**Background**

We make pneumatic accessories for small assembly robots and sell them through automation dealers. The dealers' customers run short batches and change grippers by hand several times a shift. They need the robot-side half of an automatic tool changer. It stays on the robot, picks up and sets down tools by itself, and passes air and electrical signals to them. The tool-side half follows later and will be made to suit this one. Each robot uses several tools, so that side must stay cheap.

**Goals**

- Carry tools of 5 kg. At 0.5 MPa, withstand 30 N m of torque about the shaft, or 7.5 N m of bending, without the tool shifting on its seat.
- Seat a tool again within 0.01 mm, and only one way round.
- Pick up a tool that stands 0.3 mm off to the side or 1.5 mm too low.
- Lock and release on 0.4 to 0.7 MPa. If the air fails, keep the tool, also through an emergency stop.
- Pass six air circuits that close themselves when no tool is on.
- Pass 19 electrical lines at 24 V DC, 1.5 A in all, and signal that a tool is present.

**Constraints**

- The robot's shaft is 20 mm in diameter. Our other adapters must also fit: four M4 screws on a 51 mm circle, a 26 mm spigot, and a 3 mm dowel 25 mm from the axis and 35° from a screw.
- The tool's six air ports are evenly spaced on a 60 mm circle. Hose fittings have M5 threads.
- The robot's cable ends in a 24-way micro-ribbon plug, mated by hand with up to 50 N.
- At most 70 mm from shaft end to docking plane, 70 mm out from the shaft's axis, and 800 g.
- Indoor use at 0 to 60 °C.
- 300 units a year at a works cost of 600 euros. We are a turning and milling shop with 2,000 euros for tooling, and one fitter with hand tools and a bench press.

## Design

**What tries to part the tool from the robot**

Three loads matter: 5 kg hanging (about 50 N), 7.5 N m of bending and 30 N m of torque. I size the clamp force for the torque, but how much it needs depends on how the tool is located, so that comes first.

**Locating to 0.01 mm**

Two dowels in a flat face are the cheap answer. A dowel that slips in needs some 0.02 mm of clearance, which already uses up the 0.01 mm either way, and wear adds to it. Face teeth centre without clearance, so I use a steel ring with 36 straight teeth between diameters of 40 and 44 mm, with 20° flanks.

The flanks turn torque into a parting force: 30 N m / 0.021 m × tan 20° = 520 N without friction. Two tapered pilot pins lead the teeth into mesh. They stand 90° apart rather than opposite, so a tool fits only one way.

**Spring and air share the clamping**

The clamp must give 520 N, plus 50 N for the tool, about 50 N for sprung contacts and valves, and 40 N for seal drag: 660 N.

- Air alone drops the tool when the supply fails.
- A spring alone must be pushed back at 0.4 MPa. With ramps, seals and its own rise that takes about 790 N, or a bore of 50 mm. Under a thin cap, the adapter's M4 threads on their 51 mm circle would break into such a cylinder.
- Together they fit. A spring of about 250 N leaves 410 N for air. At 0.5 MPa that is 820 mm²; with an 18 mm rod, the bore comes to 37 mm. I take 38 mm.

The spring has 3 mm wire and 8.9 N/mm. It gives 8.9 × 27.8 = 247 N locked and 274 N released. Release air at 0.4 MPa gives 1,134 mm² × 0.4 = 454 N, against 274 N of spring, 20 N at the ramps and up to 80 N of seal drag after standing.

**Hooks instead of balls**

A ball lock is compact, but six 5 mm balls on a 45° race would each carry 866 / 6 / 0.707 = 204 N at 0.7 MPa. That is over 4,000 MPa of contact pressure, so every tool would need a hardened, ground race. The cost would fall on the side that must stay cheap.

Two hooked levers grip a plain stud with a 5 mm neck and a 9 mm head. Each carries 433 N on a flat land of some 9 mm², about 50 MPa. They share a 4 mm pin in the rod's fork. The pull acts 3.6 mm outboard of that pin, so load shuts the jaws harder.

The 3.5 mm stroke divides into 0.5 mm of reserve, 2.1 mm that draws a low tool in, and 0.9 mm that opens the jaws. For the last part, 45° ramps on the levers ride over a fixed 3 mm pin and spread the tips from 5.2 to 11 mm.

The ramps lie close to the pivot, so opening lifts the hooks nearly as far as the piston sinks. By my estimate, a pull on the tool therefore jams the ramps at a friction of 0.08 or more. The price is sensitivity: at the end, 0.1 mm of stroke turns each jaw by 1.3°. Both pin holes are therefore placed from the faces that stop the stroke, within a zone of 0.05 mm.

**A waist that hides hoses and wires**

The body is a 70 mm flange, a 41 mm waist and a 60 mm head. The cylinder lies in the head and the spring in the waist, with rod and levers inside the spring and below it. Cylinder and spring nest about one rod, which keeps the length down. The 20.5 mm between flange and head takes the elbows of the six tool circuits and the wires.

The body holds roughly 60 cm³ of metal. That is about 160 g in aluminium and 470 g in steel, and the extra 310 g would break the mass limit. So body, cap, adapter and piston are aluminium 6061-T6. Steel C45 goes only where there is wear: teeth, levers and pilot pins. The piston's disc has 0.2 mm of play, so only its seal touches the hard-anodised bore. A brass seat guides the rod, stops the stroke and holds the release pin.

**Air that shuts itself off**

Each tool circuit is a small brass cartridge with a sprung tube and a rubber-faced poppet. Docking pushes the tube in by 1.5 mm. The first 0.5 mm is idle and the rest lifts the poppet. The cartridges slip into the flange on O-rings, so each is leak-tested on the bench first.

**Twenty contacts round six air ports**

The air ports leave six gaps round an acetal ring. Three take its screws and three take four spring probes each. The other eight probes sit in an acetal block on the front, which also carries an inductive switch that senses the tool plate. That gives 20 contacts for 19 lines. One 2 A probe carries the tool's supply and one the return.

The wires run round the waist, most of them tied in bundles, and are soldered to the 24-way socket. A 2 mm steel bracket carries the socket.

**Holding the robot's shaft**

A separate adapter with the given spigot and M4 pattern keeps the head usable on other robots. A split boss grips the 20 mm shaft with four M4 screws. At a friction of 0.12, 30 N m needs 30 / (0.12 × 0.020) = 12.5 kN, or 3.1 kN a screw. That is 360 MPa in an M4 thread.

**Made without moulds**

The 2,000 euros rule out casting and moulding tools, and 300 a year does not miss them. Round pieces are turned from bar, and milled where they need it; levers and contact block are milled from bar and plate; the bracket is laser-cut and bent. The poppet seals need a steel-rule die, and body, adapter and bracket a drill jig each. Probes, elbows, switch, connector, O-rings and hardened straight pins are bought. The cost aim also keeps grinding to the coupling, levers and pilot pins.

**Building and opening it**

1. Dowels are pressed into the body. The valve cartridges go in from below, then the coupling and the ring with its probes.
2. Levers, piston, spring and brass seat are closed on the bench press. The release pin then holds the spring captive, so this lock slips in from above as one unit, and taking off the cap lets the spring rise by only 0.5 mm.
3. The head cap closes the cylinder. Elbows, contact block, switch, bracket and connector follow, then soldering and tying, and last the adapter.

The lock comes out again once its air is vented and adapter and cap are off. The valves are worse: the ring must come down, and its twelve wires have to be freed first. The elbow studs under the head need an offset screwdriver.

**Check against the brief**

- **5 kg and 30 N m at 0.5 MPa:** met at the teeth if their friction is 0.1, with about 550 N against 365 N. Without friction the need is 520 N, and air in all six circuits pushes the tool off with up to 6 × 12.6 mm² × 0.5 MPa = 38 N, which leaves no margin. Slip of the shaft clamp is to be tested.
- **7.5 N m:** not met. The tool tips only at 550 N × 0.021 m = 11.5 N m, but the teeth on one side begin to part at about half of that. A wider cylinder and a stronger spring must raise the 550 N to 2 × 7.5 / 0.021 = 714 N, plus the 38 N of the air circuits, under a thicker cap with blind M4 threads, as the cap's seal moves out beneath them. Before the test, their sizes have to be worked out against release at 0.4 MPa and the room inside the cap screws, and the jaws and their pin for the higher load. Full torque and full bending together are not covered.
- **0.01 mm:** to be tested.
- **One way round:** met.
- **Pick-up:** met; 2.1 mm low against 1.5 mm, and 0.45 mm to the side at the worst tolerances against 0.3 mm.
- **Lock and release from 0.4 MPa:** met with the present clamp; 454 N against at most 374 N to release, and the spring helps to lock.
- **Air failure:** met for a hanging tool, with about 200 N against 50 N; not met for an emergency stop. The teeth may then part, and the jammed ramps must keep the tool, which is to be tested. Grease can take their friction below 0.08, so a pilot-operated check valve at the lock port must trap the lock air, with a vent for use before the cap comes off. Whether 0.4 MPa of release air opens it, and whether it fits beside the release elbow and within 70 mm of the axis, is to be checked.
- **Six self-closing air circuits:** provided; leakage to be tested.
- **19 lines, 1.5 A:** met, with one contact spare.
- **Tool signal:** provided; the switch must sense the tool plate across 1.5 mm, to be tested.
- **Shaft, adapter pattern and air ports:** met, with a 20 mm bore; four M4 threads on 51 mm, a 26 mm recess and a 3 mm dowel 25 mm out, 35° from a screw; and six ports on 60 mm, with M5 threads for the hoses.
- **Plug:** the socket matches it; whether its housing clears the posts beside the socket is to be tested. The 50 N at the plug puts about 60 MPa into the bracket, whose steel yields at 355 MPa.
- **Length:** met, 60 mm; the thicker cap can draw on the other 10 mm.
- **Reach from the axis:** met, about 60 of the 70 mm at the connector's screws.
- **Mass:** about 700 g by estimate, before the stronger clamp, thicker cap and check valve; to be weighed with them.
- **0 to 60 °C:** the tubes have room for the ring's growth; the whole unit is to be tested.
- **Tooling:** one simple die and three drill jigs; not costed yet, and to be priced against the 2,000 euros before release.
- **600 euros:** not costed yet; the works cost has to be worked out before release. Machining instead of moulds, bought standard parts and little grinding serve it. Soldering by hand works against it.
- **Cheap tool side:** not shown. The plain stud helps, but every tool also needs a ring of 36 teeth to match the coupling. Its cost must be known before the teeth are settled.

The model below still has the 38 mm cylinder, the 250 N spring, the thinner cap without blind M4 threads and a lock port without a check valve. I won't release it until the stronger clamp and the valve are both in.

design.py (build123d, millimetres) builds the pieces and their assembly, and ends with product, the parts list, where each made piece names the folder of its shop programs. Its other words: bodies: what moves as one, the first standing still; joins: how the copies of a body hold; joints: a tree, each at 0 in the pose drawn; stops: copies that meet at the end of a range; followers: pushed along until they touch; springs: their two ends; cables: drawn only; order: each copy with the way it comes from, and how far; show: about six seconds of the product at work; stands: false if it is held, hung or bolted down; mounted: what a wall, door or bench holds; part_of: the larger machine; in_place: wound, tied or threaded where it sits; carries: the load of its use; yearly: how many are made in a year; spec: the ratings, loads, sizes and flows of such a product; drives: what moves each axis; tools: tool points with their payload; tolerances: datums, sizes and fits that matter, by piece. Part 1 of 2:

FILE: design.py
"""Pneumatic automatic tool changer, robot-side half, 5 kg class, with shaft adapter, extra contacts and connector."""
from math import cos, hypot, radians, sin, sqrt, tan

from build123d import *


# ---- Shop standards
PITCH = {2.5: 0.45, 3: 0.5, 4: 0.7, 5: 0.8}
CLEARANCE = {2.5: 2.9, 3: 3.4, 4: 4.5}
CAP_HEAD = {2.5: (4.5, 2), 3: (5.5, 2.5), 4: (7, 3)}  # ISO 4762: head diameter, key
RIBS = 26  # knurl of the screw heads that show
EDGE, LEAD_IN = 0.3, 0.5
SEAL_LEAD, SEAL_MOUTH = 1.4, 0.5  # length and width of the cones that O-rings pass, 20 degrees
PLAY = 0.05  # off the shaft of a running or slip fit
COAT = 0.025  # what hard anodising adds to a shaft or takes from a bore; threads and dowel holes are plugged
COUNTERBORE_D, COUNTERBORE_H = 6.4, 3.3  # for M3 cap screws
DOWEL_D, DOWEL_L, DOWEL_SUNK = 3, 8, 5
PRESS, SLIP = 0.02, 0.03  # reamers under and over a pin's size
REAM_STOCK, REAM_ROOM = 0.2, 1  # how much smaller and deeper a hole is drilled before it is reamed

# ---- Insulating ring
FACE_Z = 7.5  # its underside, above the pilot pins' tips
RING_D, RING_H = 70, 8
RING_BORE = 44.1
RING_SCREW_R, RING_SCREW_ANGLES, RING_DOWEL_ANGLE = 28.5, (60, 180, 300), 195
RING_COUNTERBORE_D, RING_COUNTERBORE_H = 7.5, 3.8  # for a screw with its washer
PROBE_R, PROBE_STEP, PROBES_IN_GROUP = 31.5, 7.5, 4

# ---- Body, from the underside of its port flange
BODY_Z = FACE_Z + RING_H
FLANGE_D, FLANGE_H = 70, 15.5
WAIST_D, WAIST_H = 41, 20.5
HEAD_D, HEAD_H = 60, 10
BODY_H = FLANGE_H + WAIST_H + HEAD_H
PORT_FLAT, BRACKET_FLAT = 28, 25
NOTCH_ANGLES, NOTCH_R, NOTCH_CORNER = (0, 120, 240), 25, 3.5
NOTCH_BACK_W, NOTCH_FLARE = 17, 30  # its flanks keep an even wall to the valve bores
PORT_THREAD = 5  # M5 x 0.8 air ports
USER_PORT_R, USER_PORT_ANGLES = 30, (270, 330, 30, 90, 150, 210)
DRIVE_PORT_X, DRIVE_PORT_Z, DRIVE_PORT_DEPTH = 6.5, 41, 5
BORE_D, BORE_L, ROOM_D = 38, 9, 35  # the cylinder lies in the head, the clamp spring's room in the waist
THROAT_D, THROAT_Z, FLOOR_Z = 25, 1.5, 10.5  # takes the spring seat
FOOT_D, FOOT_BORE, FOOT_H = 25, 22.5, 2  # centres the coupling in its bore
# No air hole meets the bore where the piston seal runs or goes in
PASSAGE_D = 1.5
RISER_R = 20.6  # release air rises to the cap and passes under it
RISER_Y = -sqrt(RISER_R**2 - DRIVE_PORT_X**2)
RISER_DEPTH, RELEASE_PASSAGE_D, RELEASE_PASSAGE_L = BODY_H - DRIVE_PORT_Z, 2, 8.5
LOCK_SLANT, LOCK_RISE, LOCK_PASSAGE_L = 25, 1.1, 14  # lock air slants down to the foot of the bore, from above the port's middle
CAP_GROOVE_D, CAP_GROOVE_DEPTH = 46, 1.15  # outside of the face seal's groove
M3_DEPTH, BRACKET_THREAD = 7.2, 5.6  # tapped depths in the body
DRILL_PAST = 2  # pitches of drilled hole beyond a thread
DRILL_POINT = 0.3  # of a twist drill, in diameters

# ---- Head cap, from its seat on the body
CAP_Z = BODY_Z + BODY_H
CAP_H = 7.5
CAP_RELIEF_D, CAP_RELIEF_H = 42, 0.5  # lets the release air over the piston
CAP_SCREW_R, CAP_SCREW_ANGLES = 26, (60, 120, 240, 300)
CAP_DOWEL_R, CAP_DOWEL_ANGLES = 26, (77, 200)

# ---- O-ring grooves: cord, depth from the mating face, width
SMALL_CORD, SMALL_DEPTH, SMALL_W = 1.5, 1.2, 2
PISTON_CORD, PISTON_DEPTH, PISTON_W = 2, 1.7, 2.5
TUBE_CORD, TUBE_DEPTH, TUBE_W = 1, 0.8, 1.4
O_RINGS = {"Piston seal": (34, PISTON_CORD), "Rod seal": (15, SMALL_CORD), "Seat seal": (22, SMALL_CORD), "Cap seal": (43, SMALL_CORD),
           "Tube seal": (2.8, TUBE_CORD), "Valve seal": (5.5, TUBE_CORD)}

# ---- Shaft adapter and clamp half, from the underside of the flange
ADAPTER_Z = CAP_Z + CAP_H
ADAPTER_H, PLATE_H = 25, 3.5
BOSS_D, BOSS_CHAMFER_W, BOSS_CHAMFER_H, BOSS_FILLET = 41, 1.8, 2.5, 0.4
SHAFT_D = 20  # H7, for the robot's output shaft
SHAFT_BORE = SHAFT_D + COAT + 0.01  # in the middle of H7 once it is anodised
PILOT_D, PILOT_H = 26, 1.5
PILOT_PLAY = PLAY + 2 * COAT
MOUNT_R, MOUNT_ANGLES = 25.5, (45, 135, 225, 315)
MOUNT_DOWEL_R, MOUNT_DOWEL_ANGLE = 25, 100
KERF, SLIT_Z, SLIT_H = 0.6, 4, 1
CLAMP_SCREW_Y, CLAMP_SCREW_ZS = 15.5, (10, 19.5)
CLAMP_GRIP, CLAMP_COUNTERBORE, CLAMP_THREAD, CLAMP_DRILLED = 6.5, 8.5, 8.6, 9.7
CLAMP_SCREWS = [(side * CLAMP_SCREW_Y, z) for side in (-1, 1) for z in CLAMP_SCREW_ZS]

# ---- Piston, from the underside of its disc
STROKE, LOCKED = 3.5, 0.5  # full stroke, and where a tool's hook stops it
DWELL = LOCKED + 2.1  # the jaws stay shut so far, and draw a tool in over a gap of 2
PISTON_H, CROWN_D, CROWN_H, DISC_PLAY = 5, 12, 0.8, 0.2  # only its seal touches the bore
PISTON_Z = CAP_Z + CAP_RELIEF_H - CROWN_H - PISTON_H
ROD_D, ROD_L, ROD_SEAL_DROP = 18, 40.2, 9  # the rod carries its seal above the fork
FORK_W, FORK_L, HOOK_ROOM_D = 7.2, 24, 11.5
PIVOT_D, PIVOT_L, PIVOT_DROP, KNOCK_OUT_D = 4, 14, 26.7, 2.5
PIVOT_Z = PISTON_Z - PIVOT_DROP
RELEASE_D, RELEASE_L, RELEASE_DROP = 3, 24, 9.5
RELEASE_Z = PIVOT_Z - RELEASE_DROP
# The release pin runs through slots in both cheeks. Without the cap, their ends hold the clamp spring captive after this much travel.
OVERTRAVEL, SLOT_W = 0.5, 3.3
SLOT_L = OVERTRAVEL + RELEASE_D + STROKE + LEAD_IN
SLOT_Z = RELEASE_Z - PISTON_Z - RELEASE_D / 2 - OVERTRAVEL + SLOT_L / 2

# ---- Spring seat, from the underside of its flange
SEAT_Z = BODY_Z + FLOOR_Z
SEAT_D, SEAT_H, SLEEVE_D = 32, 1.5, 24
SKIRT_D, SKIRT_H, SEAT_SEAL_Z = THROAT_D - PLAY - COAT, 8.5, -2.5
SLEEVE_TOP = PISTON_Z - STROKE - SEAT_Z
# Two lugs reach into the body's foot and back the release pin, 1.5 d from its centre; the jaws swing out between them
LUG_D, LUG_END = FOOT_BORE - 0.2, RELEASE_Z - SEAT_Z - 1.5 * RELEASE_D
JAW_GAP_W, JAW_GAP_H = 8, 2.2

# ---- Lever, from its pivot
LEVER_W, KNUCKLE_R, LEVER_CORNER = 7, 3.5, 1.1
TAIL_L, TAIL_IN, LEVER_BACK = 9.3, 2, 5.5
# The ramp is so steep and so near the pivot that opening lifts the hook nearly as far as the piston sinks.
# With a friction of 0.08 or more, a pull on the tool therefore jams the ramps on the release pin and can't open the jaws.
RAMP_ANGLE = 45
RAMP_START, DWELL_END = RELEASE_DROP - DWELL - RELEASE_D / 2 * tan(radians(RAMP_ANGLE / 2)), RELEASE_DROP + 0.4
HOOK_NECK, HOOK_HEAD = 5, 9  # of the tool plate
JAW_TIP, JAW_ROOT, JAW_BACK = HOOK_NECK / 2 + 0.1, HOOK_HEAD / 2 + EDGE + LEVER_CORNER, 8.1  # the head lies on the flat, clear of the fillet
JAW_DROP, JAW_H, JAW_LAND = 18, 3.5, 1.3
FLARE_FROM, FLARE_TO = 9.3, 10.3  # locked, the jaw's back stands 1 inside the spring seat's bore, which bars it from opening
LAP_X, LAP_Z, LAP_CORNER, LAP_FILLET, LAP_GAP = 3.8, 4.7, 2.2, 0.5, 0.05
LAP_DROP = 0.5  # the half lap ends below the crossing of the ramps, so that the levers shut on the release pin and not on each other
POCKET_Z, POCKET_D, POCKET_FLOOR = 6.7, 3.6, 4
LEVER_SWING = 9.5
# The two pin holes, placed from the faces that stop the stroke, and the levers' flanks set how far the jaws open
PIN_POSITION, FLANK_PLACE, JAW_GAP_PLACE = 0.05, 0.04, 0.1

# ---- Coupling and pilot pins, from the pitch plane of the teeth
COUPLING_Z = 7
COUPLING_D, COUPLING_H = 44, BODY_Z - COUPLING_Z
TEETH, TEETH_BORE, FLANK_ANGLE, ADDENDUM, DEDENDUM = 36, 40, 20, 0.5, 0.6
ROOT_Z = 1.4  # a straight relief above the flanks, where the grinding wheel runs out
DISH_Z = 1.5
COUPLING_HOLE_R = 16.5
COUPLING_SCREW_ANGLES, COUPLING_DOWEL_ANGLES = (0, 90, 180, 270), (225, 315)
PILOT_PIN_ANGLES = (45, 135)  # not opposite, so that a tool fits one way round only
PIN_D, PIN_L, PIN_TIP_D, PIN_TIP_L = 3.5, COUPLING_Z + DISH_Z, 1.5, 2.5
PIN_SHANK_D, PIN_SHANK_L = 3, 6

# ---- Check valves: cartridges that slip into the body on an O-ring, held by the insulating ring
VALVE_BORE_D, VALVE_BORE_H, VALVE_ROOM_D, VALVE_ROOM_H = 7, 6, 6.8, 11.5
VALVE_LEAD, VALVE_MOUTH, FINE_EDGE = 0.7, 0.4, 0.15
VALVE_D = VALVE_BORE_D - 2 * PLAY
VALVE_FLANGE_H, VALVE_SEAT_H, VALVE_RIM_D, VALVE_RIM_H = 2, 4.9, 3.6, 0.4
CAGE_Z = VALVE_FLANGE_H + TUBE_W  # the cage's foot closes the O-ring's groove
CAGE_D, CAGE_H, CAGE_BAND_H, CAGE_ROOF = 6.6, 8, 2, 0.6
CAGE_MOUTH_D, CAGE_BORE, CAGE_HOLE = 5.5, 5, 2
WASHER_T, LOCK_WASHER_T = 0.5, 0.7
WASHER_ROOM_D = 7.3  # a washer closes the gland of the tube's seal and bears on the ring
TUBE_Z, TUBE_TRAVEL, TUBE_IDLE = 4.5, 2, 0.5
DOCKED = 1.5  # how far a tool plate pushes tubes and probes in
TUBE_D, TUBE_BORE, STEM_D, STEM_PLAY = 4, 1.8, 3, 0.1
TUBE_HOLE_D = 4.5  # the seat guides the tube; the ring is free to grow with heat
COLLAR_D, COLLAR_Z, COLLAR_H, COLLAR_ROOM_D = 5.4, 5, 0.8, 5.8
COLLAR_CONE = DRILL_POINT * (COLLAR_D - TUBE_D)  # it rests in a drill's cone, which leads the tube into its hole
COLLAR_ROOM_H = BODY_Z - TUBE_Z - COLLAR_Z - DRILL_POINT * (COLLAR_ROOM_D - COLLAR_D)
TUBE_NOTCH_W, TUBE_NOTCH_H = 1.5, 1
POPPET_SQUARE, POPPET_D, POPPET_H = 4, CAGE_BORE - PLAY, 3
POPPET_NOSE_D, POPPET_POCKET_D, POPPET_POCKET_H, POPPET_SLOT = 2.4, 3.2, 2.2, 1.5
POPPET_SEAL_D, POPPET_SEAL_H, POPPET_SQUEEZE = 4, 1, 0.15
POPPET_Z = BODY_Z + VALVE_SEAT_H + VALVE_RIM_H - POPPET_SQUEEZE
TUBE_L = POPPET_Z - TUBE_IDLE - TUBE_Z
TUBE_SHOULDER = BODY_Z - WASHER_T - TUBE_TRAVEL - TUBE_Z
TUBE_SPRING_Z = TUBE_Z + COLLAR_Z + COLLAR_H
POPPET_SPRING_Z = POPPET_Z + POPPET_SEAL_H + POPPET_H - POPPET_POCKET_H
ROOF_Z = BODY_Z + CAGE_Z + CAGE_H - CAGE_ROOF

# ---- Springs: wire, outside diameter, active coils, free length, fitted length
# Locked, the clamp spring (8.9 N/mm) gives 250 N and valves and probes push back with 50 N: 200 N hold without air, and 0.5 MPa adds 440 N.
# Released, it gives 275 N, the ramps take 20 N and the seals 40 N, against 450 N from 0.4 MPa.
CLAMP_SPRING = (3, 31.5, 4, 56, PISTON_Z - SEAT_Z - SEAT_H)
LEVER_SPRING = (0.35, 3.2, 8, 11, 2 * POCKET_FLOOR)
TUBE_SPRING = (0.4, 5.2, 3, 7.4, BODY_Z - WASHER_T - TUBE_SPRING_Z)
POPPET_SPRING = (0.3, 3, 4, 5.5, ROOF_Z - POPPET_SPRING_Z)

# ---- Contact block, from its underside
BLOCK_R, BLOCK_H, BLOCK_CHAMFER = 46, 21, 1
BLOCK_END_ANGLE, BLOCK_FLAT, BLOCK_WALL = -35, 34.5, 3
BAY_ANGLES, BAY_W, BAY_BACK, BAY_CORNER = (-60, -120), 20, 37.5, 4.2
OPEN_BAY_W = 19  # narrower on the side of the end wall
BAY_PROBE_R, BAY_PROBE_STEP = 41, 5.8
BLOCK_SCREW_ANGLES = (BAY_ANGLES[0] - 18.5, BAY_ANGLES[0] + 18.5)
BLOCK_SCREW_Z, BLOCK_SCREW_SEAT, BLOCK_COUNTERBORE, BLOCK_THREAD = 13.5, 40, 5.5, 6

# ---- Proximity switch, from the foot of its back
SENSOR_Y, SENSOR_W, SENSOR_T, SENSOR_H = 45.8, 7.4, 5, 22.3
SENSOR_HEAD_T, SENSOR_HEAD_H, SENSOR_NECK_Z = 7.4, 6.5, 10.3
SENSOR_LAMP_W, SENSOR_LAMP_Z, SENSOR_LAMP_H = 4, 4.5, 5
SENSOR_SCREW_Z, SENSOR_SCREW_SUNK, SENSOR_THREAD = 18, 0.6, 6.5
BUSH_LIP, BUSH_PLATE_H, BUSH_W, BUSH_T, BUSH_H = 0.2, 1, 5.4, 4.2, 3.6
SENSOR_CABLE_D = 2.9

# ---- Spring probes, sleeves, wires and ties
SOCKET_D, TERMINAL_D, TERMINAL_H = 2, 1.4, 3.5
SOCKET_TIGHT, SOCKET_COLLAR_D, SOCKET_COLLAR_H = 0.02, 2.6, 0.4
SOCKET_BARB_D, SOCKET_BARB_Z, SOCKET_BARB_H = 2.09, 1.5, 0.6  # the acetal closes behind it
PLUNGER_D, PLUNGER_OUT, PLUNGER_TRAVEL = 1.1, 3, 2
PLUNGER_HEAD_D, PLUNGER_HEAD_Z, PLUNGER_HEAD_H = 1.5, 1.5, 3
MARKER_D, MARKER_BORE, MARKER_L = 3.3, 2.6, 18
MARKER_LEANS = ((13, 15), (23, 42), (21, 36), (21, 37))  # in the open bay: lean, and the way it leans
WIRE_D, CORE_D = 1.2, 0.9
TIE_W, TIE_T = 2.5, 0.7
LARGE_TIE, SMALL_TIE = (2.5, 4.6, 3.8), (1.6, 3.6, 2.8)  # radius of the loop, width and height of the head

# ---- Bracket and connector
SHEET, BEND_R = 2, 1.6
BRACKET_W, BRACKET_TOP, BRACKET_CORNER = 30, 61.5, 3
BRACKET_SCREW_Y, BRACKET_SCREW_Z = 10.5, 58
SHELF_Z, PANEL_X = 52.6, 39
PANEL_W, PANEL_TOP, EAR_BOTTOM = 55, 48.8, 33.5
PANEL_BOTTOM, PANEL_FOOT_W = 30, 40
SPACER_WASHERS = 2
# Micro-ribbon receptacle, 24 ways, 57 series (the face of IEEE 488)
CONNECTOR_Z = 39
FIXING, WAY_PITCH, WAY_ROWS, WAYS_IN_ROW = 46.8, 2.16, 4.3, 12
SHELL_W, SHELL_H, SHELL_T, SHELL_HOLE = 55, 15, 1, 3.1
SHELL_EDGE_W, SHELL_END_H, SHELL_CORNER = 42, 6, 1  # the flange tapers toward its holes
CRIMP_W, CRIMP_H, CRIMP_T = 25, 1.2, 0.4  # tabs that fold the flange's two sheets together
NOSE_W, NOSE_H, NOSE_L, NOSE_SLANT, NOSE_CORNER, NOSE_WALL, NOSE_ROUND = 36.4, 12, 8, 15, 3.5, 0.8, 0.6
INSERT_PROUD, TONGUE_W, TONGUE_H, TONGUE_L = 0.4, 28, 4, 7.5
REAR_L = 4  # the rear has the nose's section
CUTOUT_W, CUTOUT_H = NOSE_W + 1.6, NOSE_H + 1
RIBBON_W, RIBBON_T, CUP_D, CUP_L = 1.2, 0.9, 1.4, 2.5
SHRINK_D, SHRINK_L = 2, 5.5
POST_AF, POST_L, POST_STUD_L, POST_THREAD = 7, 9, 6, 6
CONNECTOR_X = PANEL_X + SPACER_WASHERS * WASHER_T
WAYS = [((k - (WAYS_IN_ROW - 1) / 2) * WAY_PITCH, side * WAY_ROWS / 2) for side in (1, -1) for k in range(WAYS_IN_ROW)]

# ---- Hose elbows, from the port face
GASKET_D, GASKET_T = 7.6, 0.5
ELBOW_D, ELBOW_H, ELBOW_AXIS, ELBOW_FRONT, ELBOW_ROOM_D, ELBOW_ROOM_H = 8, 9.4, 5, 4.4, 6.4, 3.6
STUD_HEAD_D, STUD_HEAD_H, STUD_HEX_H, STUD_THREAD, STUD_BORE, STUD_HOLE, STUD_SLOT = 7, 1.8, 2.8, 3.5, 2.5, 2, 1.2
NUT_L, BARB_END, KNURL_DEPTH = 7, 12.6, 0.18
HOSE_6 = (8.5, 7, 4.6, 3.6, 2.5)  # nut, thread, barb, tip and bore for a hose of 6 x 4
HOSE_4 = (6.8, 5, 3.1, 2.6, 1.8)  # the same for a hose of 4 x 2.5
USER_ELBOW_WAYS = (-36, -85, 85, 60, 178, -53)
LOCK_ELBOW_WAY, RELEASE_ELBOW_WAY = 46, 38
STUD_SLOTS = (60, 135, 20, 70, 110, 0, 42, 131)  # how the slots stand to the barbs


def polar(radius, angle, z=0):
    return Vector(radius * cos(radians(angle)), radius * sin(radians(angle)), z)


def around(radius, angles, z=0):
    return [polar(radius, angle, z) for angle in angles]


def fan(middles, step):
    """The angles of the probes in groups about these middles."""
    return [middle + (k - (PROBES_IN_GROUP - 1) / 2) * step for middle in middles for k in range(PROBES_IN_GROUP)]


def radial(radius, angle, z):
    """A plane that looks outward from the axis."""
    return Plane(polar(radius, angle, z), x_dir=polar(1, angle + 90), z_dir=polar(1, angle))


def outline(points, plane=Plane.XZ):
    """A closed sketch; on the default plane, the half section of a turned piece."""
    return plane * Face(Wire.make_polygon(points))


def groove(radius, depth, middle, width):
    """The corners of a seal groove, going up; a negative depth goes outward."""
    low, high = middle - width / 2, middle + width / 2
    return [(radius, low), (radius - depth, low), (radius - depth, high), (radius, high)]


def seal_mouth(radius, top):
    """The corners of a bore's lead-in for an O-ring, going down."""
    return [(radius + SEAL_MOUTH, top), (radius, top - SEAL_LEAD)]


def drilled(thread, depth):
    return depth + DRILL_PAST * PITCH[thread]


def tapped(thread, depth, drill_depth=None):
    """The room of a blind tapped hole below z = 0."""
    with BuildPart(mode=Mode.PRIVATE) as hole:
        Cylinder(thread / 2, depth, align=HANG)
        Cylinder((thread - PITCH[thread]) / 2, drill_depth or drilled(thread, depth), align=HANG)
    return hole.part


def reamed(diameter, depth, mouth=EDGE, lead=EDGE):
    """The room of a reamed hole below z = 0, with its lead-in."""
    with BuildPart(mode=Mode.PRIVATE) as hole:
        revolve(outline([(0, 0), (diameter / 2 + mouth, 0), (diameter / 2, -lead), (diameter / 2, -depth), (0, -depth)]), Axis.Z)
    return hole.part


def passage(diameter, depth):
    """The room of a drilled air passage below z = 0, with the drill's point."""
    with BuildPart(mode=Mode.PRIVATE) as hole:
        revolve(outline([(0, 0), (diameter / 2, 0), (diameter / 2, -depth), (0, -depth - DRILL_POINT * diameter)]), Axis.Z)
    return hole.part


def dowel_seat():
    """The room of a blind hole below z = 0 that a dowel is pressed into."""
    with BuildPart(mode=Mode.PRIVATE) as hole:
        add(reamed(DOWEL_D - PRESS, DOWEL_SUNK))
        Cylinder((DOWEL_D - REAM_STOCK) / 2, DOWEL_SUNK + REAM_ROOM, align=HANG)
    return hole.part


FROM_BELOW = (180, 0, 0)
STAND = (Align.CENTER, Align.CENTER, Align.MIN)
HANG = (Align.CENTER, Align.CENTER, Align.MAX)
RING_DOWEL = polar(RING_SCREW_R, RING_DOWEL_ANGLE)
LOWER_DOWELS = [*around(COUPLING_HOLE_R, COUPLING_DOWEL_ANGLES), RING_DOWEL]
LOCK_PASSAGE = Plane((-DRIVE_PORT_X, -PORT_FLAT, DRIVE_PORT_Z + LOCK_RISE), z_dir=(0, -cos(radians(LOCK_SLANT)), sin(radians(LOCK_SLANT))))
RING_PROBES = around(PROBE_R, fan(NOTCH_ANGLES, PROBE_STEP))
BAYS = [(Rot(Z=angle) * Pos(back, BAY_W / 2), back, width) for angle, back, width in zip(BAY_ANGLES, (BAY_BACK, NOTCH_R), (BAY_W, OPEN_BAY_W))]
BAY_PROBES = around(BAY_PROBE_R, fan(BAY_ANGLES, BAY_PROBE_STEP))


# ---- Made pieces


def notch_sketch():
    """The room for four solder terminals between two air ports."""
    with BuildSketch(mode=Mode.PRIVATE) as notch:
        far = FLANGE_D / 2 + 10
        back, mouth = NOTCH_BACK_W / 2, NOTCH_BACK_W / 2 + (far - NOTCH_R) * tan(radians(NOTCH_FLARE))
        Polygon((NOTCH_R, -back), (far, -mouth), (far, mouth), (NOTCH_R, back), align=None)
        fillet(notch.vertices().group_by(Axis.X)[0], NOTCH_CORNER)
    return notch.sketch


def body_bore():
    """The corners of cylinder, spring room and throat, going down."""
    end = BODY_H - BORE_L
    return [*seal_mouth(BORE_D / 2, BODY_H), (BORE_D / 2, end), (ROOM_D / 2, end - (BORE_D - ROOM_D) / 2), (ROOM_D / 2, FLOOR_Z),
            *seal_mouth(THROAT_D / 2, FLOOR_Z), (THROAT_D / 2, THROAT_Z), (FOOT_BORE / 2, THROAT_Z), (FOOT_BORE / 2, -FOOT_H)]


def make_body():
    neck, foot = FLANGE_H + WAIST_H, (FOOT_D - PLAY - COAT) / 2
    with BuildPart() as body:
        revolve(outline([
            (foot - LEAD_IN, -FOOT_H), (foot, LEAD_IN - FOOT_H), (foot, 0),
            (FLANGE_D / 2 - EDGE, 0), (FLANGE_D / 2, EDGE), (FLANGE_D / 2, FLANGE_H - EDGE), (FLANGE_D / 2 - EDGE, FLANGE_H),
            (WAIST_D / 2, FLANGE_H), (WAIST_D / 2, neck),
            (HEAD_D / 2 - EDGE, neck), (HEAD_D / 2, neck + EDGE), (HEAD_D / 2, BODY_H - EDGE / 2), (HEAD_D / 2 - EDGE / 2, BODY_H),
            *body_bore(),
        ]), Axis.Z)
        with BuildSketch(Plane.XY.offset(BODY_H)):
            Circle(CAP_GROOVE_D / 2)
            Circle(CAP_GROOVE_D / 2 - SMALL_W, mode=Mode.SUBTRACT)
        extrude(amount=-CAP_GROOVE_DEPTH, mode=Mode.SUBTRACT)
        # Flats for the cylinder ports and the bracket
        with BuildSketch(Plane.XY.offset(neck)):
            with Locations((0, -PORT_FLAT - HEAD_D / 2), (BRACKET_FLAT + HEAD_D / 2, 0)):
                Rectangle(HEAD_D, HEAD_D)
        extrude(amount=HEAD_H, mode=Mode.SUBTRACT)
        with BuildSketch():
            with Locations([Rot(Z=angle) for angle in NOTCH_ANGLES]):
                add(notch_sketch())
        extrude(amount=FLANGE_H, mode=Mode.SUBTRACT)
        # User ports over their valve rooms
        with Locations(around(USER_PORT_R, USER_PORT_ANGLES)):
            for diameter, height in ((PORT_THREAD, FLANGE_H), (VALVE_ROOM_D, VALVE_ROOM_H)):
                Cylinder(diameter / 2, height, align=STAND, mode=Mode.SUBTRACT)
            add(reamed(VALVE_BORE_D, VALVE_BORE_H, VALVE_MOUTH, VALVE_LEAD), rotation=FROM_BELOW, mode=Mode.SUBTRACT)
        # Cylinder ports: release by way of the riser, lock by the slanted passage
        release, lock = (Plane.XZ.offset(PORT_FLAT) * Pos(side * DRIVE_PORT_X, DRIVE_PORT_Z) for side in (1, -1))
        with Locations(release, lock):
            add(tapped(PORT_THREAD, DRIVE_PORT_DEPTH), mode=Mode.SUBTRACT)
        with Locations(release):
            add(passage(RELEASE_PASSAGE_D, RELEASE_PASSAGE_L), mode=Mode.SUBTRACT)
        with Locations((DRIVE_PORT_X, RISER_Y, BODY_H)):
            add(passage(PASSAGE_D, RISER_DEPTH), mode=Mode.SUBTRACT)
        with Locations(LOCK_PASSAGE):
            add(passage(PASSAGE_D, LOCK_PASSAGE_L), mode=Mode.SUBTRACT)
        # Threads and dowel holes for cap, coupling, ring, bracket and contact block
        with Locations(around(CAP_SCREW_R, CAP_SCREW_ANGLES, BODY_H)):
            add(tapped(3, M3_DEPTH), mode=Mode.SUBTRACT)
        with Locations(around(CAP_DOWEL_R, CAP_DOWEL_ANGLES, BODY_H)):
            add(dowel_seat(), mode=Mode.SUBTRACT)
        with Locations(around(COUPLING_HOLE_R, COUPLING_SCREW_ANGLES) + around(RING_SCREW_R, RING_SCREW_ANGLES)):
            add(tapped(3, M3_DEPTH), rotation=FROM_BELOW, mode=Mode.SUBTRACT)
        with Locations(LOWER_DOWELS):
            add(dowel_seat(), rotation=FROM_BELOW, mode=Mode.SUBTRACT)
        with Locations([Plane.YZ.offset(BRACKET_FLAT) * Pos(side * BRACKET_SCREW_Y, BRACKET_SCREW_Z - BODY_Z) for side in (-1, 1)]):
            add(tapped(3, BRACKET_THREAD), mode=Mode.SUBTRACT)
        with Locations([radial(FLANGE_D / 2, angle, BLOCK_SCREW_Z - RING_H) for angle in BLOCK_SCREW_ANGLES]):
            add(tapped(2.5, BLOCK_THREAD), mode=Mode.SUBTRACT)
    return body.part


def make_head_cap():
    with BuildPart() as cap:
        revolve(outline([
            (0, CAP_RELIEF_H), (CAP_RELIEF_D / 2, CAP_RELIEF_H), (CAP_RELIEF_D / 2, 0),
            (HEAD_D / 2 - EDGE / 2, 0), (HEAD_D / 2, EDGE / 2), (HEAD_D / 2, CAP_H - LEAD_IN), (HEAD_D / 2 - LEAD_IN, CAP_H),
            (PILOT_D / 2 + LEAD_IN, CAP_H), (PILOT_D / 2, CAP_H - LEAD_IN), (PILOT_D / 2, CAP_H - PILOT_H - LEAD_IN), (0, CAP_H - PILOT_H - LEAD_IN),
        ]), Axis.Z)
        with BuildSketch():
            with Locations((0, -PORT_FLAT - HEAD_D / 2), (BRACKET_FLAT + HEAD_D / 2, 0)):
                Rectangle(HEAD_D, HEAD_D)
        extrude(amount=CAP_H, mode=Mode.SUBTRACT)
        with Locations(around(MOUNT_R, MOUNT_ANGLES, CAP_H)):
            Hole(4 / 2)
        with Locations(around(CAP_SCREW_R, CAP_SCREW_ANGLES, CAP_H)):
            CounterBoreHole(CLEARANCE[3] / 2, COUNTERBORE_D / 2, COUNTERBORE_H)
        with Locations(around(CAP_DOWEL_R, CAP_DOWEL_ANGLES)):
            add(reamed(DOWEL_D + SLIP, CAP_H), rotation=FROM_BELOW, mode=Mode.SUBTRACT)
        with Locations(polar(MOUNT_DOWEL_R, MOUNT_DOWEL_ANGLE, CAP_H)):
            add(dowel_seat(), mode=Mode.SUBTRACT)
    return cap.part


def boss_top():
    """The upper corners of the clamp boss, from outside to the bore."""
    return [(BOSS_D / 2, ADAPTER_H - BOSS_CHAMFER_H), (BOSS_D / 2 - BOSS_CHAMFER_W, ADAPTER_H),
            (SHAFT_BORE / 2 + LEAD_IN, ADAPTER_H), (SHAFT_BORE / 2, ADAPTER_H - LEAD_IN)]


def make_shaft_adapter():
    pilot = (PILOT_D - PILOT_PLAY) / 2
    with BuildPart() as adapter:
        revolve(outline([
            (SHAFT_BORE / 2, -PILOT_H), (pilot - EDGE, -PILOT_H), (pilot, EDGE - PILOT_H), (pilot, 0),
            (HEAD_D / 2 - EDGE, 0), (HEAD_D / 2, EDGE), (HEAD_D / 2, PLATE_H - EDGE), (HEAD_D / 2 - EDGE, PLATE_H),
            (BOSS_D / 2, PLATE_H), *boss_top(),
        ]), Axis.Z)
        fillet(adapter.edges().filter_by(GeomType.CIRCLE).filter_by_position(Axis.Z, PLATE_H - 0.1, PLATE_H + 0.1).sort_by(SortBy.RADIUS)[0], BOSS_FILLET)
        with Locations((0, 0, SLIT_Z)):
            Box(BOSS_D, 2 * BOSS_D, ADAPTER_H, align=(Align.MAX, Align.CENTER, Align.MIN), mode=Mode.SUBTRACT)
        with Locations([Plane.ZY * Pos(z, y) for y, z in CLAMP_SCREWS]):
            add(tapped(4, CLAMP_THREAD, CLAMP_DRILLED), mode=Mode.SUBTRACT)
        with Locations(around(MOUNT_R, MOUNT_ANGLES, PLATE_H)):
            Hole(CLEARANCE[4] / 2)
        with Locations(polar(MOUNT_DOWEL_R, MOUNT_DOWEL_ANGLE)):
            add(reamed(DOWEL_D + SLIP, PLATE_H), rotation=FROM_BELOW, mode=Mode.SUBTRACT)
    return adapter.part


def make_clamp_half():
    """It lacks the kerf of a full half, so that its screws squeeze the shaft before the faces meet."""
    foot = SLIT_Z + SLIT_H
    with BuildPart() as half:
        revolve(outline([(SHAFT_BORE / 2, foot), (BOSS_D / 2, foot), *boss_top()]), Axis.Z)
        split(bisect_by=Plane.ZY.offset(KERF))
        with Locations([Plane.ZY.offset(BOSS_D / 2) * Pos(z, y) for y, z in CLAMP_SCREWS]):
            CounterBoreHole(CLEARANCE[4] / 2, CLAMP_COUNTERBORE / 2, BOSS_D / 2 - KERF - CLAMP_GRIP)
    return half.part


def make_piston():
    rod, disc = (ROD_D - PLAY) / 2, (BORE_D - DISC_PLAY) / 2
    with BuildPart() as piston:
        revolve(outline([
            (0, -ROD_L), (rod - SEAL_MOUTH, -ROD_L), (rod, SEAL_LEAD - ROD_L), *groove(rod, SMALL_DEPTH - PLAY / 2, -ROD_SEAL_DROP, SMALL_W),
            (rod, 0), (disc - EDGE, 0), (disc, EDGE),
            *groove(disc, PISTON_DEPTH - DISC_PLAY / 2, PISTON_H / 2, PISTON_W), (disc, PISTON_H - EDGE), (disc - EDGE, PISTON_H),
            (CROWN_D / 2, PISTON_H), (CROWN_D / 2, PISTON_H + CROWN_H - EDGE), (CROWN_D / 2 - EDGE, PISTON_H + CROWN_H), (0, PISTON_H + CROWN_H),
        ]), Axis.Z)
        with Locations((0, 0, -ROD_L)):
            Box(2 * ROD_D, FORK_W, FORK_L, align=STAND, mode=Mode.SUBTRACT)
        chamfer(piston.edges().filter_by(Axis.X).group_by(Axis.Z)[0], EDGE)
        with Locations((0, 0, -ROD_L)):
            Cone(HOOK_ROOM_D / 2, 0, HOOK_ROOM_D / 2, align=STAND, mode=Mode.SUBTRACT)
        with BuildSketch(Plane.XZ):
            with Locations((0, SLOT_Z)):
                SlotOverall(SLOT_L, SLOT_W, rotation=90)
        extrude(amount=ROD_D, both=True, mode=Mode.SUBTRACT)
        # The pivot pin slips through the near cheek, and is pressed to a shoulder in the far one
        with Locations(Plane.XZ.offset(rod) * Pos(0, -PIVOT_DROP)):
            add(reamed(PIVOT_D + SLIP, rod, LEAD_IN, LEAD_IN), mode=Mode.SUBTRACT)
            Hole((PIVOT_D - PRESS) / 2, rod + PIVOT_L / 2 - REAM_ROOM / 2)
            CounterBoreHole(KNOCK_OUT_D / 2, (PIVOT_D - REAM_STOCK) / 2, rod + PIVOT_L / 2)
    return piston.part


def make_spring_seat():
    """Seats the clamp spring, which holds it on the body's floor; guides the rod, stops the stroke and carries the release pin."""
    skirt, lug, bore = SKIRT_D / 2, LUG_D / 2, ROD_D / 2
    with BuildPart() as seat:
        revolve(outline([
            (bore, LUG_END + EDGE), (bore + EDGE, LUG_END), (lug - EDGE, LUG_END), (lug, LUG_END + EDGE),
            (lug, -SKIRT_H), (skirt - LEAD_IN, -SKIRT_H), (skirt, LEAD_IN - SKIRT_H),
            *groove(skirt, SMALL_DEPTH - PLAY, SEAT_SEAL_Z, SMALL_W), (skirt, 0), (SEAT_D / 2 - LEAD_IN, 0), (SEAT_D / 2, LEAD_IN), (SEAT_D / 2, SEAT_H),
            (SLEEVE_D / 2, SEAT_H), (SLEEVE_D / 2, SLEEVE_TOP - LEAD_IN), (SLEEVE_D / 2 - LEAD_IN, SLEEVE_TOP), *seal_mouth(bore, SLEEVE_TOP),
        ]), Axis.Z)
        with Locations((0, 0, LUG_END)):
            Box(SEAT_D, JAW_GAP_W, JAW_GAP_H, align=STAND, mode=Mode.SUBTRACT)
        # The release pin slips in, and the body's throat shuts it in at both ends
        with Locations(Plane.XZ.offset(skirt) * Pos(0, RELEASE_Z - SEAT_Z)):
            add(reamed(RELEASE_D + SLIP, SKIRT_D), mode=Mode.SUBTRACT)
    return seat.part


def lever_sketch():
    """Tail, knuckle, ramp, dwell, jaw and shoulder, with the pivot at the origin."""
    ramp_top = KNUCKLE_R - 1
    with BuildSketch(mode=Mode.PRIVATE) as side:
        Polygon(
            (TAIL_IN, TAIL_L), (TAIL_IN, 0), (RELEASE_D / 2 - (RAMP_START - ramp_top) * tan(radians(RAMP_ANGLE)), -ramp_top),
            (RELEASE_D / 2, -RAMP_START), (RELEASE_D / 2, -DWELL_END), (JAW_ROOT, RELEASE_D / 2 - DWELL_END - JAW_ROOT),
            (JAW_ROOT, -JAW_DROP), (JAW_TIP, -JAW_DROP), (JAW_TIP, -JAW_DROP - JAW_LAND), (JAW_TIP + JAW_H - JAW_LAND, -JAW_DROP - JAW_H),
            (JAW_BACK, -JAW_DROP - JAW_H), (JAW_BACK, -FLARE_TO), (LEVER_BACK, -FLARE_FROM), (LEVER_BACK, TAIL_L), align=None)
        Circle(KNUCKLE_R)
        hollows = [v for v in side.vertices() if abs(Vector(v).length - KNUCKLE_R) < 0.01 or abs(v.X - JAW_ROOT) < 0.01 or abs(v.Y + FLARE_FROM) < 0.01]
        fillet(hollows, LEVER_CORNER)
    return side.sketch


def make_lever():
    # Half lap for the other lever's knuckle
    with BuildPart() as lap:
        with BuildSketch(Plane.XY.offset(-LAP_GAP)):
            with Locations((LAP_X, -LAP_DROP)):
                RectangleRounded(4 * KNUCKLE_R, 2 * LAP_Z, LAP_CORNER, align=(Align.MAX, Align.CENTER))
        extrude(amount=LEVER_W)
        fillet(lap.edges().group_by(Axis.Z)[0], LAP_FILLET)
    with BuildPart(Plane.YZ) as pocket:
        with Locations((POCKET_Z, 0)):
            Cylinder(POCKET_D / 2, POCKET_FLOOR, align=STAND)
        fillet(pocket.edges().group_by(Axis.X)[-1], LAP_FILLET)
    with BuildPart() as lever:
        extrude(lever_sketch(), amount=LEVER_W / 2, both=True)
        add(lap.part, mode=Mode.SUBTRACT)
        with Locations(Plane.XY.offset(-LAP_GAP), Plane.YX.offset(LEVER_W / 2)):
            add(reamed(PIVOT_D + SLIP, LEVER_W), mode=Mode.SUBTRACT)
        add(pocket.part, mode=Mode.SUBTRACT)
    return lever.part


def gap_half_width(radius, z):
    """Half the width of a tooth gap; tooth and gap are equally wide on the pitch plane."""
    return radius * tan(radians(90 / TEETH)) - z * tan(radians(FLANK_ANGLE))


def make_coupling():
    with BuildPart() as gap:
        for radius in (TEETH_BORE / 2 - 0.5, COUPLING_D / 2 + 0.5):
            with BuildSketch(Plane.YZ.offset(radius)):
                half = [(gap_half_width(radius, min(z, DEDENDUM)), z) for z in (-DEDENDUM, DEDENDUM, ROOT_Z)]
                Polygon(*half, *((-y, z) for y, z in reversed(half)), align=None)
        loft(ruled=True)
    with BuildPart() as coupling:
        revolve(outline([
            (FOOT_D / 2, DISH_Z + LEAD_IN), (FOOT_D / 2 + LEAD_IN, DISH_Z), (TEETH_BORE / 2, DISH_Z), (TEETH_BORE / 2, -ADDENDUM),
            (COUPLING_D / 2, -ADDENDUM), (COUPLING_D / 2, COUPLING_H - EDGE), (COUPLING_D / 2 - EDGE, COUPLING_H),
            (FOOT_D / 2 + EDGE, COUPLING_H), (FOOT_D / 2, COUPLING_H - EDGE),
        ]), Axis.Z)
        with PolarLocations(0, TEETH):
            add(gap.part, mode=Mode.SUBTRACT)
        with Locations([Pos(at) * Rot(X=180) for at in around(COUPLING_HOLE_R, COUPLING_SCREW_ANGLES, DISH_Z)]):
            CounterBoreHole(CLEARANCE[3] / 2, COUNTERBORE_D / 2, COUNTERBORE_H)
        with Locations(around(COUPLING_HOLE_R, COUPLING_DOWEL_ANGLES)):
            Hole((DOWEL_D + SLIP) / 2)
        with Locations(around(COUPLING_HOLE_R, PILOT_PIN_ANGLES)):
            Hole(PIN_SHANK_D / 2)
    return coupling.part


def make_pilot_pin():
    shank = (PIN_SHANK_D + PRESS) / 2
    with BuildPart() as pin:
        revolve(outline([
            (0, 0), (PIN_TIP_D / 2, 0), (PIN_D / 2, PIN_TIP_L), (PIN_D / 2, PIN_L), (shank, PIN_L),
            (shank, PIN_L + PIN_SHANK_L - 2 * EDGE), (shank - EDGE, PIN_L + PIN_SHANK_L), (0, PIN_L + PIN_SHANK_L),
        ]), Axis.Z)
    return pin.part


def make_insulating_ring():
    with BuildPart() as ring:
        Cylinder(RING_D / 2, RING_H, align=STAND)
        Hole(RING_BORE / 2)
        chamfer(ring.edges().filter_by(GeomType.CIRCLE), EDGE)
        with Locations(around(USER_PORT_R, USER_PORT_ANGLES, RING_H)):
            Hole(TUBE_HOLE_D / 2)
            add(passage(COLLAR_ROOM_D, COLLAR_ROOM_H), mode=Mode.SUBTRACT)
            Hole(WASHER_ROOM_D / 2, WASHER_T)
        with Locations([Pos(at) * Rot(X=180) for at in around(RING_SCREW_R, RING_SCREW_ANGLES)]):
            CounterBoreHole(CLEARANCE[3] / 2, RING_COUNTERBORE_D / 2, RING_COUNTERBORE_H)
        with Locations(RING_DOWEL + Vector(0, 0, RING_H)):
            add(reamed(DOWEL_D + SLIP, RING_H), mode=Mode.SUBTRACT)
        with Locations(RING_PROBES):
            Hole(SOCKET_D / 2)
    return ring.part


def block_sketch():
    """An arc of a ring: one end radial with its corner cut off, the other parallel to the open bay."""
    with BuildSketch(mode=Mode.PRIVATE) as plan:
        Circle(BLOCK_R)
        Circle(FLANGE_D / 2, mode=Mode.SUBTRACT)
        cuts = (Rot(Z=BLOCK_END_ANGLE + 90), Rot(Z=BAY_ANGLES[1] - 90) * Pos(OPEN_BAY_W - BAY_W / 2 + BLOCK_WALL, 0), Pos(BLOCK_FLAT, 0), Rot(Z=-90) * Pos(SENSOR_Y, 0))
        with Locations(*cuts):
            Rectangle(2 * BLOCK_R, 4 * BLOCK_R, align=(Align.MIN, Align.CENTER), mode=Mode.SUBTRACT)
    return plan.sketch


def make_contact_block():
    with BuildPart() as block:
        extrude(block_sketch(), amount=BLOCK_H)
        revolve(outline([(BLOCK_R + 1, BLOCK_H - BLOCK_CHAMFER - 1), (BLOCK_R + 1, BLOCK_H + 1), (BLOCK_R - BLOCK_CHAMFER - 1, BLOCK_H + 1)]), Axis.Z, mode=Mode.SUBTRACT)
        # One bay has a back wall, the other opens onto a notch of the body
        with BuildSketch(Plane.XY.offset(RING_H)):
            for place, _, width in BAYS:
                with Locations(place):
                    RectangleRounded(BLOCK_R, width, BAY_CORNER, align=(Align.MIN, Align.MAX))
        extrude(amount=BLOCK_H, mode=Mode.SUBTRACT)
        with Locations(BAY_PROBES):
            Hole(SOCKET_D / 2)
        with Locations([radial(BLOCK_R, angle, BLOCK_SCREW_Z) for angle in BLOCK_SCREW_ANGLES]):
            CounterBoreHole(CLEARANCE[2.5] / 2, BLOCK_COUNTERBORE / 2, BLOCK_R - BLOCK_SCREW_SEAT)
        with Locations(radial(SENSOR_Y, -90, SENSOR_SCREW_Z)):
            add(tapped(2.5, SENSOR_THREAD), mode=Mode.SUBTRACT)
    return block.part


def panel_sketch():
    """The connector's panel without its holes, hanging from the middle of its top edge."""
    half = [(PANEL_FOOT_W / 2, PANEL_BOTTOM - PANEL_TOP), (PANEL_W / 2, EAR_BOTTOM - PANEL_TOP), (PANEL_W / 2, 0)]
    with BuildSketch(mode=Mode.PRIVATE) as panel:
        Polygon(*half, *((-y, z) for y, z in reversed(half)), align=None)
        fillet(panel.vertices(), BRACKET_CORNER)
    return panel.sketch


def make_bracket():
    """The origin lies on the seating face, midway between the two screws."""
    panel, shelf = PANEL_X - BRACKET_FLAT, SHELF_Z - BRACKET_SCREW_Z
    top, foot = BRACKET_TOP - BRACKET_SCREW_Z, PANEL_TOP - BRACKET_SCREW_Z
    with BuildPart() as bracket:
        with BuildSketch(Plane.XZ) as step:
            Polygon((0, top), (0, shelf - SHEET), (panel - SHEET, shelf - SHEET), (panel - SHEET, foot), (panel, foot), (panel, shelf), (SHEET, shelf), (SHEET, top), align=None)
            for corner, radius in (((0, shelf - SHEET), BEND_R + SHEET), ((panel, shelf), BEND_R + SHEET), ((SHEET, shelf), BEND_R), ((panel - SHEET, shelf - SHEET), BEND_R)):
                fillet(step.vertices().sort_by_distance(corner)[0], radius)
        extrude(amount=BRACKET_W / 2, both=True)
        fillet(bracket.edges().filter_by(Axis.X).group_by(Axis.Z)[-1], BRACKET_CORNER)
        with BuildSketch(Plane.YZ.offset(panel - SHEET)):
            with Locations((0, foot)):
                add(panel_sketch())
            with Locations((0, CONNECTOR_Z - BRACKET_SCREW_Z)):
                RectangleRounded(CUTOUT_W, CUTOUT_H, BEND_R, mode=Mode.SUBTRACT)
                with GridLocations(FIXING, 0, 2, 1):
                    Circle(3 / 2, mode=Mode.SUBTRACT)
        extrude(amount=SHEET)
        with Locations([Plane.YZ.offset(SHEET) * Pos(side * BRACKET_SCREW_Y, 0) for side in (-1, 1)]):
            Hole(CLEARANCE[3] / 2, SHEET)
    return bracket.part


def make_valve_tube():
    nose, stem = TUBE_D / 2, (STEM_D - STEM_PLAY) / 2
    with BuildPart() as tube:
        # The stem tapers along its notch, so that the notch passes the seal without touching
        revolve(outline([
            (TUBE_BORE / 2, 0), (nose - LEAD_IN, 0), (nose, LEAD_IN), (nose, COLLAR_Z - COLLAR_CONE), (COLLAR_D / 2, COLLAR_Z), (COLLAR_D / 2, COLLAR_Z + COLLAR_H),
            (nose, COLLAR_Z + COLLAR_H), (nose, TUBE_SHOULDER), (stem, TUBE_SHOULDER), (stem, TUBE_L - TUBE_NOTCH_H), (stem - FINE_EDGE, TUBE_L), (TUBE_BORE / 2, TUBE_L),
        ]), Axis.Z)
        with Locations((0, 0, TUBE_L - TUBE_NOTCH_H)):
            Box(TUBE_D, TUBE_NOTCH_W, TUBE_NOTCH_H, align=STAND, mode=Mode.SUBTRACT)
    return tube.part


def make_valve_seat():
    """Both O-rings go on straight: one over the spigot, one into the open gland."""
    spigot, gland, top = (CAGE_MOUTH_D + PRESS) / 2, STEM_D / 2 + TUBE_DEPTH, VALVE_SEAT_H + VALVE_RIM_H
    with BuildPart() as seat:
        revolve(outline([
            (gland, EDGE), (gland + EDGE, 0), (VALVE_D / 2, 0), (VALVE_D / 2, VALVE_FLANGE_H), (spigot, VALVE_FLANGE_H),
            (spigot, VALVE_SEAT_H - EDGE), (spigot - FINE_EDGE, VALVE_SEAT_H),
            (VALVE_RIM_D / 2 + VALVE_RIM_H, VALVE_SEAT_H), (VALVE_RIM_D / 2, top), (STEM_D / 2, top), (STEM_D / 2, TUBE_W), (gland, TUBE_W),
        ]), Axis.Z)
    return seat.part

def make_valve_cage():
    """Guides the poppet in a fine bore and keeps it and its spring on the seat."""
    step, roof = VALVE_SEAT_H - CAGE_Z, CAGE_H - CAGE_ROOF
    with BuildPart() as cage:
        revolve(outline([
            (CAGE_MOUTH_D / 2, 0), (VALVE_D / 2, 0), (VALVE_D / 2, CAGE_BAND_H - EDGE), (CAGE_D / 2, CAGE_BAND_H),
            (CAGE_D / 2, CAGE_H - EDGE), (CAGE_D / 2 - EDGE, CAGE_H), (CAGE_HOLE / 2, CAGE_H), (CAGE_HOLE / 2, roof),
            (CAGE_BORE / 2, roof), (CAGE_BORE / 2, step), (CAGE_MOUTH_D / 2, step),
        ]), Axis.Z)
        chamfer(cage.edges().group_by(Axis.Z)[0].sort_by(SortBy.RADIUS)[0], FINE_EDGE)
    return cage.part


def make_poppet():
    """From square bar: the corners guide it, the spring presses low in its pocket, and the air passes the slots and the flats."""
    top = POPPET_SEAL_H + POPPET_H
    with BuildPart() as poppet:
        revolve(outline([(0, 0), (POPPET_NOSE_D / 2, 0), (POPPET_NOSE_D / 2, POPPET_SEAL_H), (POPPET_D / 2, POPPET_SEAL_H),
                         (POPPET_D / 2, top - EDGE), (POPPET_D / 2 - FINE_EDGE, top), (0, top)]), Axis.Z)
        Box(POPPET_SQUARE, POPPET_SQUARE, top, align=STAND, mode=Mode.INTERSECT)
        with BuildSketch(Plane.XY.offset(top)):
            Circle(POPPET_POCKET_D / 2)
            Rectangle(POPPET_D, POPPET_SLOT)
            Rectangle(POPPET_SLOT, POPPET_D)
        extrude(amount=-POPPET_POCKET_H, mode=Mode.SUBTRACT)
    return poppet.part


def plain_ring(outside, bore, height):
    with BuildPart() as ring:
        Cylinder(outside / 2, height, align=STAND)
        Hole(bore / 2)
    return ring.part


def make_poppet_seal():
    return plain_ring(POPPET_SEAL_D, POPPET_NOSE_D, POPPET_SEAL_H)


def coil(wire, outside, coils, free, fitted):
    return plain_ring(outside, outside - 2 * wire, fitted)


def make_clamp_spring():
    return coil(*CLAMP_SPRING)


def make_lever_spring():
    return coil(*LEVER_SPRING)


def make_tube_spring():
    return coil(*TUBE_SPRING)


def make_poppet_spring():
    return coil(*POPPET_SPRING)


# ---- Bought pieces


def knurl(radius, length, points, rows):
    """A cylinder covered with the pyramids of a diamond knurl."""
    grid = [[polar(radius - KNURL_DEPTH * ((k + row) % 2), 180 * k / points, length * row / rows) for k in range(2 * points)] for row in range(rows + 1)]
    facets = [grid[0], grid[-1]]
    for row, (low, high) in enumerate(zip(grid, grid[1:])):
        for k in range(2 * points):
            a, b, c, d = (low[k - 1], low[k], high[k], high[k - 1]) if (k + row) % 2 else (low[k], high[k], high[k - 1], low[k - 1])
            facets += [(a, b, d), (b, c, d)]
    return Solid(Shell([Face(Wire.make_polygon(facet)) for facet in facets]))


def make_cap_screw(thread, length, ribs=0):
    head, key = CAP_HEAD[thread]
    edge = thread / 10
    with BuildPart() as screw:
        revolve(outline([(0, -length), (thread / 2 - edge, -length), (thread / 2, edge - length), (thread / 2, 0),
                         (head / 2, 0), (head / 2, thread - edge), (head / 2 - edge, thread), (0, thread)]), Axis.Z)
        with BuildSketch(Plane.XY.offset(thread)):
            RegularPolygon(key / 2, 6, major_radius=False)
        extrude(amount=-0.55 * thread, mode=Mode.SUBTRACT)
        with Locations((0, 0, thread)):
            Cone(key / 2 - edge, 0.62 * key, 2 * edge, align=HANG, mode=Mode.SUBTRACT)
        if ribs:
            with BuildSketch():
                with PolarLocations(head / 2, ribs, 180 / ribs):
                    Polygon((-0.4 * edge, 0), (0, -edge), (0.4 * edge, 0), (0, edge), align=None)
            extrude(amount=0.75 * thread, mode=Mode.SUBTRACT)
    return screw.part


def make_pan_screw(thread=3, length=6, head=5.6, height=2.4):
    with BuildPart() as screw:
        Cylinder(head / 2, height, align=STAND)
        fillet(screw.edges().sort_by(Axis.Z)[-1], 0.6 * height)
        with Locations((0, 0, -length)):
            Cylinder(thread / 2, length, align=STAND)
        with BuildSketch(Plane.XY.offset(height)):
            Rectangle(thread, thread / 4)
            Rectangle(thread / 4, thread)
        extrude(amount=-height / 2, mode=Mode.SUBTRACT)
    return screw.part


def make_washer(outside, bore):
    return plain_ring(outside, bore, WASHER_T)


def make_lock_washer(outside=5.9, bore=3.1, gap=0.4):
    with BuildPart() as washer:
        add(plain_ring(outside, bore, LOCK_WASHER_T))
        Box(gap, outside, LOCK_WASHER_T, align=(Align.CENTER, Align.MIN, Align.MIN), mode=Mode.SUBTRACT)
    return washer.part


def make_dowel(diameter, length):
    end, lead = 0.4 * diameter, diameter / 6
    with BuildPart() as pin:
        revolve(outline([(0, 0), (end, 0), (diameter / 2, lead), (diameter / 2, length - lead), (end, length), (0, length)]), Axis.Z)
    return pin.part


def make_o_ring(bore, cord):
    with BuildPart() as ring:
        Torus((bore + cord) / 2, cord / 2)
    return ring.part


def make_elbow(hose, sunk):
    _, thread, barb, tip, bore = hose
    with BuildPart() as elbow:
        with BuildSketch(Plane.XY.offset(GASKET_T)):
            Circle(ELBOW_D / 2)
            Rectangle(ELBOW_FRONT, ELBOW_D, align=(Align.MIN, Align.CENTER))
        extrude(amount=ELBOW_H - (1 if sunk else 2) * GASKET_T)
        chamfer(elbow.edges().group_by(Axis.Z)[-1], EDGE / 2)
        with Locations(Plane.YZ.offset(ELBOW_FRONT) * Pos(0, ELBOW_AXIS)):
            for diameter, length in ((thread, NUT_L / 2), (barb, NUT_L - EDGE), (tip, BARB_END - ELBOW_FRONT)):
                Cylinder(diameter / 2, length, align=STAND)
        with Locations(Plane.YZ * Pos(0, ELBOW_AXIS)):
            Cylinder(bore / 2, BARB_END, align=STAND, mode=Mode.SUBTRACT)
        Hole(PORT_THREAD / 2)
        with Locations((0, 0, ELBOW_AXIS)):
            Cylinder(ELBOW_ROOM_D / 2, ELBOW_ROOM_H, mode=Mode.SUBTRACT)
        if sunk:
            with Locations((0, 0, ELBOW_H)):
                Hole(STUD_HEAD_D / 2 + PLAY, STUD_HEAD_H)
    return elbow.part


def make_elbow_stud(sunk):
    seat, top = (ELBOW_H - STUD_HEAD_H, ELBOW_H) if sunk else (ELBOW_H, ELBOW_H + STUD_HEX_H)
    head = STUD_HEAD_D / 2 if sunk else STUD_HEAD_D / sqrt(3)
    edge = EDGE if sunk else 2 * EDGE
    with BuildPart() as stud:
        revolve(outline([(STUD_BORE / 2, -STUD_THREAD), (PORT_THREAD / 2, -STUD_THREAD), (PORT_THREAD / 2, seat), (head, seat), (head, top - EDGE),
                         (head - edge, top), (0, top), (0, ELBOW_AXIS + ELBOW_ROOM_H / 2), (STUD_BORE / 2, ELBOW_AXIS + ELBOW_ROOM_H / 2)]), Axis.Z)
        if not sunk:
            with BuildSketch(Plane.XY.offset(seat)):
                Circle(ELBOW_D)
                RegularPolygon(STUD_HEAD_D / 2 - PLAY / 2, 6, major_radius=False, rotation=30, mode=Mode.SUBTRACT)
            extrude(amount=STUD_HEX_H, mode=Mode.SUBTRACT)
        with Locations(Plane.YZ * Pos(0, ELBOW_AXIS), Plane.XZ * Pos(0, ELBOW_AXIS)):
            Hole(STUD_HOLE / 2)
        with Locations((0, 0, top)):
            Box(2 * ELBOW_D, STUD_SLOT, 2 * STUD_SLOT, mode=Mode.SUBTRACT)
    return stud.part


def make_hose_nut(hose, points=20, rows=8):
    outside, thread = hose[:2]
    band = NUT_L - 1
    with BuildPart() as nut:
        add(knurl(outside / 2, band, points, rows))
        with Locations((0, 0, band)):
            Cone(outside / 2 - EDGE, outside / 2 - LEAD_IN, NUT_L - band, align=STAND)
        Hole(thread / 2)
    return nut.part


def make_gasket():
    return plain_ring(GASKET_D, PORT_THREAD, GASKET_T)


def make_probe_socket():
    with BuildPart() as socket:
        Cylinder((SOCKET_D + SOCKET_TIGHT) / 2, RING_H, align=STAND)
        with Locations((0, 0, SOCKET_BARB_Z)):
            Cone(SOCKET_BARB_D / 2, SOCKET_D / 2, SOCKET_BARB_H, align=STAND)
        Cylinder(SOCKET_COLLAR_D / 2, SOCKET_COLLAR_H, align=HANG)
        Cylinder(TERMINAL_D / 2, RING_H + TERMINAL_H, align=STAND)
        Hole((PLUNGER_D + PLAY) / 2, PLUNGER_HEAD_Z)
        with Locations((0, 0, PLUNGER_HEAD_Z)):
            Cylinder((PLUNGER_HEAD_D + PLAY) / 2, PLUNGER_HEAD_H + PLUNGER_TRAVEL, align=STAND, mode=Mode.SUBTRACT)
    return socket.part


def make_probe_plunger():
    with BuildPart() as plunger:
        with Locations((0, 0, -PLUNGER_OUT)):
            Cylinder(PLUNGER_D / 2, PLUNGER_OUT + PLUNGER_HEAD_Z, align=STAND)
        fillet(plunger.edges().sort_by(Axis.Z)[0], 0.4 * PLUNGER_D)
        with Locations((0, 0, PLUNGER_HEAD_Z)):
            Cylinder(PLUNGER_HEAD_D / 2, PLUNGER_HEAD_H, align=STAND)
    return plunger.part


def make_marker_sleeve():
    return plain_ring(MARKER_D, MARKER_BORE, MARKER_L)


def make_shrink_sleeve():
    return plain_ring(SHRINK_D, CUP_D, SHRINK_L)


def make_cable_tie(radius, width, height):
    with BuildPart() as tie:
        with Locations((radius + TIE_T / 2, 0)):
            Box(height, width, width, align=(Align.MIN, Align.CENTER, Align.CENTER))
        fillet(tie.edges(), TIE_T)
        Cylinder(radius + TIE_T, TIE_W)
        Hole(radius)
    return tie.part


def make_sensor():
    with BuildPart() as sensor:
        side = [(0, 0), (0, SENSOR_H), (-SENSOR_T, SENSOR_H), (-SENSOR_T, SENSOR_NECK_Z), (-SENSOR_HEAD_T, SENSOR_HEAD_H), (-SENSOR_HEAD_T, 0)]
        extrude(outline(side, Plane.YZ), amount=SENSOR_W / 2, both=True)
        fillet(sensor.edges().filter_by(Axis.Z), EDGE)
        # Window of the indicator lamp
        with BuildSketch(Plane.XZ.offset(SENSOR_T)):
            with Locations((0, SENSOR_LAMP_Z)):
                RectangleRounded(SENSOR_LAMP_W, SENSOR_LAMP_H, LEAD_IN, align=(Align.CENTER, Align.MIN))
        extrude(amount=SENSOR_HEAD_T - SENSOR_T + BUSH_LIP)
        with Locations(Plane.XZ.offset(SENSOR_T) * Pos(0, SENSOR_SCREW_Z)):
            CounterBoreHole(CLEARANCE[2.5] / 2, CAP_HEAD[2.5][0] / 2 + EDGE, SENSOR_SCREW_SUNK)
    return sensor.part
